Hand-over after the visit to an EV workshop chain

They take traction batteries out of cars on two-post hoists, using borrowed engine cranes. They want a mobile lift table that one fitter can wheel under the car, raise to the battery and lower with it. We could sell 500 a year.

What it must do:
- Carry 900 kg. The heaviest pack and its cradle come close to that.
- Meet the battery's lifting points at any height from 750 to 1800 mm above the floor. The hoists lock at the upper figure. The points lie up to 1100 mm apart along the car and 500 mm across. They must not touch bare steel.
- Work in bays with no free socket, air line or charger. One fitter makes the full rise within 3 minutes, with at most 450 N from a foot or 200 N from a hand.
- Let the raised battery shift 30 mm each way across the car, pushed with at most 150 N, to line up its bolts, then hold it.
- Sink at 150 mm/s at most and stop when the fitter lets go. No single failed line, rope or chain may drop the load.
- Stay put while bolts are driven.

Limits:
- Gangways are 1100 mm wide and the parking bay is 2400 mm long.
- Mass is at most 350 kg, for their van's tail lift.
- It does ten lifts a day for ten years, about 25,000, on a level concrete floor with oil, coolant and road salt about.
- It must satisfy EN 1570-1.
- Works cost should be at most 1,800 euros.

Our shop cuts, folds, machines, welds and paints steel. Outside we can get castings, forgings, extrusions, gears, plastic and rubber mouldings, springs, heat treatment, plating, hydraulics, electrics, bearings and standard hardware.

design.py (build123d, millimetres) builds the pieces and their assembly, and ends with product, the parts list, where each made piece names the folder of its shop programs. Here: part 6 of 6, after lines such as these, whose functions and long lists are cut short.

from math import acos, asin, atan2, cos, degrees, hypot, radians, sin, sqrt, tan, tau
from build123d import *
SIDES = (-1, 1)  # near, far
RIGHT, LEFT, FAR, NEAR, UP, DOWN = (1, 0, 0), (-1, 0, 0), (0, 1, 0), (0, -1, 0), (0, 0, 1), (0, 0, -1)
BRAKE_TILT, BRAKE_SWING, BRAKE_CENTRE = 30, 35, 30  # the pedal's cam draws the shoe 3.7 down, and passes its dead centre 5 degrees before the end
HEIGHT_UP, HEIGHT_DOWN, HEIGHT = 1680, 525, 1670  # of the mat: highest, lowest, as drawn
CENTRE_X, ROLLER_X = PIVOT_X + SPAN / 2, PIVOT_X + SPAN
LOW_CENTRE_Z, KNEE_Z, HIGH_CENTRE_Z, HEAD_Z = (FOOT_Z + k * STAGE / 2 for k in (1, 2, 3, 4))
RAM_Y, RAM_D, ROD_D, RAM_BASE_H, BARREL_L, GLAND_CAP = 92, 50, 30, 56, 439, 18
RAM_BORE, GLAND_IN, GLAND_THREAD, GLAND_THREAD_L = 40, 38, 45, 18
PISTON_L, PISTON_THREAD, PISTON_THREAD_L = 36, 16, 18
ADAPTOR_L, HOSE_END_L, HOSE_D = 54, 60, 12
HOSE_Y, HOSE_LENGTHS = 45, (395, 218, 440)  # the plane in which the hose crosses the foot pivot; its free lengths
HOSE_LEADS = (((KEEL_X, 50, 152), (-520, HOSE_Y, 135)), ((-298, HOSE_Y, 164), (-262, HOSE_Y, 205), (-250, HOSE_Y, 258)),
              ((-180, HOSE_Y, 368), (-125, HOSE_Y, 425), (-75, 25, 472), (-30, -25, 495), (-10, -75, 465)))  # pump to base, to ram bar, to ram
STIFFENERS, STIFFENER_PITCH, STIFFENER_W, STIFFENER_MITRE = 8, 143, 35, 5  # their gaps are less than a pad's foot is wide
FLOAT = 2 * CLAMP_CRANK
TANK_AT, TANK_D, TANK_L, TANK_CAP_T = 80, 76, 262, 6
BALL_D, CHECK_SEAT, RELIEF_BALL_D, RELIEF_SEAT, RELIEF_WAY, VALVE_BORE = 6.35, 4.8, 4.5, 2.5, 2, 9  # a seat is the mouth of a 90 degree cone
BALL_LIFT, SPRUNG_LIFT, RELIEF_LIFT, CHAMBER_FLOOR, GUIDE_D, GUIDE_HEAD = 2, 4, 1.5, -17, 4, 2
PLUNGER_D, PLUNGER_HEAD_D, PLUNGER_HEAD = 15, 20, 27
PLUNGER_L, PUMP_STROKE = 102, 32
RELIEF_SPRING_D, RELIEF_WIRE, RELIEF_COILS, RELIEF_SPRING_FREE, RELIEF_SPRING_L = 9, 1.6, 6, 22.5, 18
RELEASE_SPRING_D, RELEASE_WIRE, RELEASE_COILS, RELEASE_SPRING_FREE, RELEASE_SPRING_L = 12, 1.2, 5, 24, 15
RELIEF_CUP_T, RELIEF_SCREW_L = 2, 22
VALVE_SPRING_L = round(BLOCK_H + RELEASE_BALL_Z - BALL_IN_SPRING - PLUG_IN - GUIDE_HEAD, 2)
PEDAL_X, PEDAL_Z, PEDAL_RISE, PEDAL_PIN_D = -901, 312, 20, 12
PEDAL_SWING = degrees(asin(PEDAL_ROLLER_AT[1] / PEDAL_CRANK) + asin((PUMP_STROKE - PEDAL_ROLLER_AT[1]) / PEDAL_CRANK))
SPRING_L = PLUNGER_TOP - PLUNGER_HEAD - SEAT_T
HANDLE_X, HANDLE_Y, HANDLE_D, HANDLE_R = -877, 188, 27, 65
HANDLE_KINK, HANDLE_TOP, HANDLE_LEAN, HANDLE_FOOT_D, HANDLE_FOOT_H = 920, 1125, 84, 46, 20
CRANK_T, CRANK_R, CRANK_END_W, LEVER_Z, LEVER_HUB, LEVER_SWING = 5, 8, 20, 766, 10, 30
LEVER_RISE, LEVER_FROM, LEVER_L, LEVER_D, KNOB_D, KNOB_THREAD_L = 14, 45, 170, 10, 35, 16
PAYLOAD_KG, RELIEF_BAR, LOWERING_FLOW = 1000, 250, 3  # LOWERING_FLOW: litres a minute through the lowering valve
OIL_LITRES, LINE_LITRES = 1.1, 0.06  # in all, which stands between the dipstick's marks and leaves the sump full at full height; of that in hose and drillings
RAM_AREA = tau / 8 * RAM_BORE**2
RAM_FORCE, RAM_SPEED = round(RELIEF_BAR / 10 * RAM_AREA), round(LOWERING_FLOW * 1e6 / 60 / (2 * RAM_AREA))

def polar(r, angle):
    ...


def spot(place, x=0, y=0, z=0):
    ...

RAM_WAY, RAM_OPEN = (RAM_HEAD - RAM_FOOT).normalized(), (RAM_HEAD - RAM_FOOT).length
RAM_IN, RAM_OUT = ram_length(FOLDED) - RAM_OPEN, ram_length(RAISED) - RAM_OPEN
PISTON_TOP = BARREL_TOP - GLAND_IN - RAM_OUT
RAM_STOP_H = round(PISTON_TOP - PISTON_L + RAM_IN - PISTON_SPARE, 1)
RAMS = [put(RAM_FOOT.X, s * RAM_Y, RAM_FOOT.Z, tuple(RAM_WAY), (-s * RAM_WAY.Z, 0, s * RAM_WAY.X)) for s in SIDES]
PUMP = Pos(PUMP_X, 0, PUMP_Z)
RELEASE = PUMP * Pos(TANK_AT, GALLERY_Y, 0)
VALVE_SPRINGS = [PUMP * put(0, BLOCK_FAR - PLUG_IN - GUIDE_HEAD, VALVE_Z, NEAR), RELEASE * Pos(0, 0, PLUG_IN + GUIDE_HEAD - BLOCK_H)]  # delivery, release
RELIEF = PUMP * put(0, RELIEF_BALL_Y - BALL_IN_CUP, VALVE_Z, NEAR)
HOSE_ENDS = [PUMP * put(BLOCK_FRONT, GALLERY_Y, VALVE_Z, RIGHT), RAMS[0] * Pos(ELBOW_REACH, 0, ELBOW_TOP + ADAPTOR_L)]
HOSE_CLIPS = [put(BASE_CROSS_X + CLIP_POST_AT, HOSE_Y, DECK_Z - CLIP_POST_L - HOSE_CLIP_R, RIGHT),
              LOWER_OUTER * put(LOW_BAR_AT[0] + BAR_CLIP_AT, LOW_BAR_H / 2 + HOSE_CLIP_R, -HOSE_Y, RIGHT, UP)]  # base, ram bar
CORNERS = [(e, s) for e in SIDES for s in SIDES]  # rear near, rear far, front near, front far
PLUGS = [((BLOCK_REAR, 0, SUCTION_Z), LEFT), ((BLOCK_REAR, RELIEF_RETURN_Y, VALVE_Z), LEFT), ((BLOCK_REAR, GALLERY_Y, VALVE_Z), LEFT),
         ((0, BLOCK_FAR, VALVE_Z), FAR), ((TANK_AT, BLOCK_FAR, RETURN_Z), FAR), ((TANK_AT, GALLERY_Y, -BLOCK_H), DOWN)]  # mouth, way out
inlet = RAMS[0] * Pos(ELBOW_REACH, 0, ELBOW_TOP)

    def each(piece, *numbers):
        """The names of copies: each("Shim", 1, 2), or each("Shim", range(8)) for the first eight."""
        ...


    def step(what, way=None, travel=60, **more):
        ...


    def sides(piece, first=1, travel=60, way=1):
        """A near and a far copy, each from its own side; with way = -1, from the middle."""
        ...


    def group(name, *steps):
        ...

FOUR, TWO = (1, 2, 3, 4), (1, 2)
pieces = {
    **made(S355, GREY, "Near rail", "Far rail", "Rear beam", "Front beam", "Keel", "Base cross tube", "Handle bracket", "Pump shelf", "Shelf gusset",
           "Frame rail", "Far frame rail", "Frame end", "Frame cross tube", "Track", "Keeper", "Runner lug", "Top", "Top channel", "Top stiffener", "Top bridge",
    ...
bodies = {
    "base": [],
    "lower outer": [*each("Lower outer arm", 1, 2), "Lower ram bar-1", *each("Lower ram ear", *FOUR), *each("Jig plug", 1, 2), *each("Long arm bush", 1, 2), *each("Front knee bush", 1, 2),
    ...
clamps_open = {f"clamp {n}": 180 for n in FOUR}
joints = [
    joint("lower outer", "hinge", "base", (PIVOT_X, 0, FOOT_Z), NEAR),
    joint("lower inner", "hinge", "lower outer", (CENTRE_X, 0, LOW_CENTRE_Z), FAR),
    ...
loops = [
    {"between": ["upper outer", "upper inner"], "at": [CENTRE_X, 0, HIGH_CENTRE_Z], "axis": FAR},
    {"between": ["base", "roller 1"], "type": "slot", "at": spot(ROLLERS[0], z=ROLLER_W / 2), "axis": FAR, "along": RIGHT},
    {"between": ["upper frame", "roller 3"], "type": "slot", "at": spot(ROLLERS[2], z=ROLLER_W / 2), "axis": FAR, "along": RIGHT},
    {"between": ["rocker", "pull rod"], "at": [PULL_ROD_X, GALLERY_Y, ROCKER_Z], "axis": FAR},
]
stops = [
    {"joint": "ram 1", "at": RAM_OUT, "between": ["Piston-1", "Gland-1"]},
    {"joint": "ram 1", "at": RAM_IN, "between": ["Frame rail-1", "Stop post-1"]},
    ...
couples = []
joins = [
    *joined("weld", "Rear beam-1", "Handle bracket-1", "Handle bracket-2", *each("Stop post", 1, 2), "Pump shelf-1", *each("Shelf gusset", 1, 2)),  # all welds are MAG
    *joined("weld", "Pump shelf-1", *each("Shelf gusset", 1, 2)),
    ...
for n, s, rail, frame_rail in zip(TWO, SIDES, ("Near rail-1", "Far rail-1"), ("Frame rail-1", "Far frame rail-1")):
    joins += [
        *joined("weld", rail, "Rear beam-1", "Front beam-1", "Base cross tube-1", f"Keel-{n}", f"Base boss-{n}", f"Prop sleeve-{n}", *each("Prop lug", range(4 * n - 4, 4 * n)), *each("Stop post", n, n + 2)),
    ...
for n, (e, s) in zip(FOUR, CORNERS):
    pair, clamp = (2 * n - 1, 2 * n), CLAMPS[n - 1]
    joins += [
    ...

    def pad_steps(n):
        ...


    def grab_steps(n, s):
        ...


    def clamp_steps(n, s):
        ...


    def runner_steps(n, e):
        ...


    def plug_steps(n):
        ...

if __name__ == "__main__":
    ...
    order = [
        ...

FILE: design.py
        group("upper frame", step("Frame rail-1"), step([*each("Frame end", 1, 2), "Frame cross tube-1"], FAR), step("Far frame rail-1", FAR),
              *sides("Rear corner block"), *sides("Front corner block"), *sides("Frame boss", way=-1), step(each("Pivot lug", 3, 4), RIGHT),
              step([*each("Corner cap", 1, 2), *each("Block cap", 3, 4)], LEFT), step([*each("Corner cap", 3, 4), *each("Block cap", 1, 2)], RIGHT),
              step(each("Track", 1, 2), UP), step(each("Keeper", 1, 2), DOWN), step(each("Runner lug", 1, 2), UP),
              *[part for n, (e, s) in zip(FOUR, CORNERS) for part in runner_steps(n + 4, e)]),
        step("@upper frame", turn={"at": [ROLLER_X, 0, HEAD_Z], "axis": FAR, "angle": 25}, path=[[polar(340, 25)[0], 0, -polar(340, 25)[1]], [0, 0, 400]]),
        step(each("Pivot shim", 5, 6, 7, 8), UP), *sides("Pivot pin", 3, 90, -1), step(each("Spring pin", 3, 4), DOWN),
        *[group(f"carrier {n}", step(f"Roller carrier-{n}"), *runner_steps(n, -e)) for n, (e, s) in zip(FOUR, CORNERS)],
        group("top", step("Top-1"), step(each("Top channel", 1, 2), DOWN, 120), step(each("Clamp bracket", *FOUR), DOWN, 120),
              step(each("Top stiffener", range(STIFFENERS)), DOWN, 120), step(each("Top bridge", 1, 2), DOWN, 120), step("Mat-1", UP),
              *[part for n, s in zip(TWO, SIDES) for part in grab_steps(n, s)],
              *[part for n, (e, s) in zip(FOUR, CORNERS) for part in clamp_steps(n, s)],
              *[step(f"@carrier {n}", path=[[e * 25, 0, 0], [0, 0, -120]]) for n, (e, s) in zip(FOUR, CORNERS)]),
        step("@top", UP, 150), step(each("Carrier washer", range(8)), DOWN, 90), step(each("Carrier screw", range(8)), DOWN, 90),

        group("tank", step("Tank flange-1"), step("Tank tube-1", UP), step("Tank cap-1", UP), step(each("Pedal ear", 1, 2), LEFT), step("Pedal stop-1", NEAR)),
        group("pump", step("Valve block-1"), step("Strainer-1", UP), step("Lowering valve-1", RIGHT),
              step("Check ball-1", UP), *[step(copy, way) for n, way in zip(TWO, (FAR, DOWN)) for copy in (f"Check ball-{n + 1}", f"Valve spring-{n}", f"Spring guide-{n}")],
              *[part for n in range(1, len(PLUGS) + 1) for part in plug_steps(n)],
              *[step(copy, NEAR) for copy in ("Relief ball-1", "Relief cup-1", "Relief spring-1", "Relief screw-1", "Cap washer-2", "Relief cap nut-1")],
              *[step(copy, UP, 120) for copy in ("Ball stop-1", "Barrel washer-1", "Pump barrel-1", "Plunger seal-1", "Plunger wiper-1", "Pedal spring-1")],
              step("Spring seat-1", path=[[0, 0, 5], [-80, 0, 0]]), step("Plunger-1", UP, 120),
              group("rocker post", step("Rocker post-1"), step("Post nut-1", DOWN)), step("@rocker post", UP),
              group("release pin", step("Release pin-1"), step("Release O-ring-1", DOWN)), step("Release needle-1", UP), step("Release spring-1", UP), step("@release pin", UP),
              step("Rocker-1", UP), step("Rocker pin-1", FAR), step("Linkage clip-1", UP), step("Adjusting screw-1", UP), step("Adjusting nut-1", UP),
              step("Tank O-ring-1", UP), step("@tank", path=[[0, 0, 5], [0, -5, 0], [0, 0, 120]]), step(each("Tank screw", *FOUR), UP),
              group("pedal roller", step("Pedal roller-1"), step("Pedal roller bush-1", NEAR)),
              group("pedal", step("Pedal tube-1"), *sides("Pedal cheek"), *sides("Pedal bush"), step("@pedal roller", DOWN), step("Pedal roller pin-1", NEAR), step("Pedal roller clip-1", LEFT)),
              step("@pedal", LEFT, 100), step("Pedal pin-1", NEAR), step("Pedal clip-1", LEFT), step("Cap washer-1", UP), step("Filler plug-1", UP, 80)),
        step("@pump", LEFT, 200), step(each("Pump washer", *FOUR), DOWN), step(each("Pump bolt", *FOUR), DOWN),
        step("Hose end-1", RIGHT, 20), step("Hose end-2", tuple(RAM_WAY), 20),
        *[step(f"{piece}-{n}", tuple(-clip.y_axis.direction)) for n, clip in zip(TWO, HOSE_CLIPS) for piece in ("Hose clip", "Clip screw")],
        step("Pedal rod-1", (-cos(radians(PEDAL_RISE)), 0, sin(radians(PEDAL_RISE))), 80), step("Pedal tread-1", FAR, 120), step("Pedal bolt-1", NEAR), step("Pedal nut-1", FAR),

        group("lever bracket", step("Lever bracket-1"), step("Lever lug-1", LEFT), step("Lever stop-1", FAR)),
        group("handle", step("Push handle-1"), step(each("Handle foot", 1, 2), DOWN), step("@lever bracket", RIGHT),
              step("Panel-1", RIGHT), step(each("Panel rivet", range(6)), RIGHT), step("Bracket bolt-1", RIGHT), step("Bracket nut-1", LEFT)),
        step("@handle", UP), step(each("Handle washer", 1, 2), DOWN), step(each("Handle bolt", 1, 2), DOWN),
        group("lever", step("Lever crank-1"), step("Lever rod-1", LEFT), step("Knob-1", (-cos(radians(LEVER_RISE)), 0, sin(radians(LEVER_RISE))))),
        step("@lever", FAR), step("Lever pin-1", FAR), step("Linkage clip-2", UP), step("Pull rod-1", FAR), step(each("Rod nut", 1, 2), NEAR, 10),
        step(each("Prop pin", 1, 2), UP, 120),
        *[part for n in FOUR for part in pad_steps(n)],
    ]

    tank, chamber, outlet = spot(PUMP, TANK_AT, 0, 20), spot(PUMP, z=-5), spot(HOSE_ENDS[0], z=HOSE_END_L - 2)
    ram_litres = round(RAM_AREA * (PISTON_TOP - PISTON_L - RAM_BASE_H) / 1e6, 2)
    product = {
        "name": "Mobile double-scissor lift table, 1000 kg",
        "yearly": 500,
        "pieces": pieces,
        "bodies": bodies,
        "joins": joins,
        "joints": joints,
        "loops": loops,
        "stops": stops,
        "couples": couples,
        "followers": [
            {"joint": "plunger", "between": ["Plunger-1", "Pedal roller-1"], "toward": 1},
            {"joint": "release pin", "between": ["Release pin-1", "Adjusting screw-1"], "toward": 1},
            {"joint": "release ball", "between": ["Release needle-1", "Release pin-1"], "toward": 1},
        ],
        "springs": [
            {"copy": "Pedal spring-1", "from": ["base", spot(PUMP)], "to": ["plunger", spot(PUMP, z=SPRING_L)]},
            {"copy": "Valve spring-1", "from": ["base", spot(VALVE_SPRINGS[0])], "to": ["delivery ball", spot(VALVE_SPRINGS[0], z=VALVE_SPRING_L)]},
            {"copy": "Valve spring-2", "from": ["base", spot(VALVE_SPRINGS[1])], "to": ["release ball", spot(VALVE_SPRINGS[1], z=VALVE_SPRING_L)]},
            {"copy": "Release spring-1", "from": ["base", spot(RELEASE)], "to": ["release pin", spot(RELEASE, z=RELEASE_SPRING_L)]},
            {"copy": "Relief spring-1", "from": ["relief valve", spot(RELIEF, z=RELIEF_CUP_T)], "to": ["base", spot(RELIEF, z=RELIEF_CUP_T + RELIEF_SPRING_L)]},
        ],
        "rolls": {"along": RIGHT, "wheels": [[f"wheel {n}", f"Tyre-{n}"] for n in FOUR]},
        "drives": [{"joint": "ram 1", "by": ["Barrel-1", "Piston rod-1"], "rated": 2 * RAM_FORCE, "peak": 2 * RAM_FORCE, "speed": RAM_SPEED, "brake": True}],
        "tools": [{"on": "Mat-1", "at": [0, 0, HEIGHT], "payload_kg": PAYLOAD_KG}],
        "carries": [{"on": ["Mat-1"], "newtons": 9.81 * PAYLOAD_KG}, *[{"on": [pad], "newtons": 9.81 * PAYLOAD_KG / 4} for pad in each("Pad rubber", *FOUR)]],
        "fills": [{"in": copy, "of": "mineral oil", "litres": round(litres, 2)}
                  for copy, litres in (("Barrel-1", ram_litres), ("Barrel-2", ram_litres), ("Tank tube-1", OIL_LITRES - LINE_LITRES - 2 * ram_litres))],
        "order": order,
        "show": [
            {"move": {"release lever": LEVER_SWING}, "seconds": 0.3},
            {"move": {"ram 1": RAM_IN}, "seconds": 1.6},
            {"move": {"release lever": 0, "roll": 300}, "seconds": 0.8},
            {"move": {"brake 1": BRAKE_SWING, "brake 2": BRAKE_SWING, **{f"pad {n}": 3600 for n in FOUR}}, "seconds": 0.6},
            *[stroke for n in FOUR for stroke in (
                {"move": {"pedal": PEDAL_SWING, "inlet ball": 0, "delivery ball": SPRUNG_LIFT, "ram 1": RAM_IN + (RAM_OUT - RAM_IN) * n / 4}, "seconds": 0.5},
                {"move": {"pedal": 0, "inlet ball": BALL_LIFT, "delivery ball": 0}, "seconds": 0.25})],
            {"move": {"inlet ball": 0, **clamps_open}, "seconds": 0.4},
            *[{"move": {"top": y}, "seconds": 0.4} for y in (FLOAT, -FLOAT, 0)],
            {"move": dict.fromkeys(clamps_open, 0), "seconds": 0.4},
        ],
        # No electric supply: the foot pump's oil, at 250 bar at most, reaches the rams through this one hose.
        "harnesses": [{
            "name": "Pressure hose", "after": "Clip screw-2",
            "ends": {name: {"on": f"Hose end-{n}", "by": "fitting", "at": spot(end, z=HOSE_END_L), "out": list(end.z_axis.direction)} for name, n, end in zip(("pump", "ram"), TWO, HOSE_ENDS)},
            "holds": {name: {"by": f"Hose clip-{n}", "at": spot(clip), "along": list(clip.z_axis.direction)} for name, n, clip in zip(("base", "bar"), TWO, HOSE_CLIPS)},
            "runs": [{"via": ["pump", HOSE_LENGTHS[0], *HOSE_LEADS[0], "base"], "cover": "spiral"},  # against chafing under the rear beam's lip
                     ["base", HOSE_LENGTHS[1], *HOSE_LEADS[1], "bar", HOSE_LENGTHS[2], *HOSE_LEADS[2], "ram"]],
            "cables": [{"kind": "black hydraulic hose DN6, compact two-braid ISO 11237 R16S, 350 bar, least bend radius 50", "d": HOSE_D, "from": "pump", "to": "ram"}],
        }],
        "spec": {
            "size": [2150, 900, None],
            "grams": 279000,
            "mates": [["Valve block-1", "G1/4 port", spot(HOSE_ENDS[0]), RIGHT], ["Inlet elbow-1", "G1/4 port", spot(inlet), list(RAM_WAY)]],
            "work": [{"drive": "pedal", "by": "foot", "out": "plunger", "travel": PUMP_STROKE, "newtons": round(RAM_FORCE * (PLUNGER_D / RAM_BORE) ** 2)},
                     {"drive": "release lever", "by": "hand", "out": "release ball", "travel": 3, "newtons": round(RAM_FORCE * (CHECK_SEAT / RAM_BORE) ** 2)}],
            "loads": [{"joint": "pedal", "newtons": 400}, {"on": "Push handle-1", "newtons": 300, "way": RIGHT, "at": [HANDLE_X - HANDLE_LEAN, 0, HANDLE_TOP - HANDLE_D / 2]},
                      *[{"in": copy, "bar": RELIEF_BAR} for copy in ("Barrel-1", "Barrel-2", "Pump barrel-1", "Link pipe-1")]],
            "flows": [
                {"of": "mineral oil", "bar": 0, "in": tank, "out": chamber, "open": {"inlet ball": BALL_LIFT}, "shut": {"inlet ball": 0}, "bore": 2},
                {"of": "mineral oil", "bar": RELIEF_BAR, "in": chamber, "out": outlet, "open": {"delivery ball": SPRUNG_LIFT}, "shut": {"delivery ball": 0}, "bore": 2},
                {"of": "mineral oil", "bar": RELIEF_BAR, "in": outlet, "out": tank, "open": {"release lever": LEVER_SWING}, "shut": {"release lever": 0}, "bore": 1},
                {"of": "mineral oil", "bar": RELIEF_BAR, "in": chamber, "out": tank, "open": {"relief valve": RELIEF_LIFT}, "shut": {"relief valve": 0}, "bore": 1},
                {"of": "mineral oil", "bar": RELIEF_BAR, "in": spot(HOSE_ENDS[1], z=HOSE_END_L - 2), "out": spot(RAMS[1], z=RAM_STOP_H + 10), "bore": 4},
            ],
        },
    }
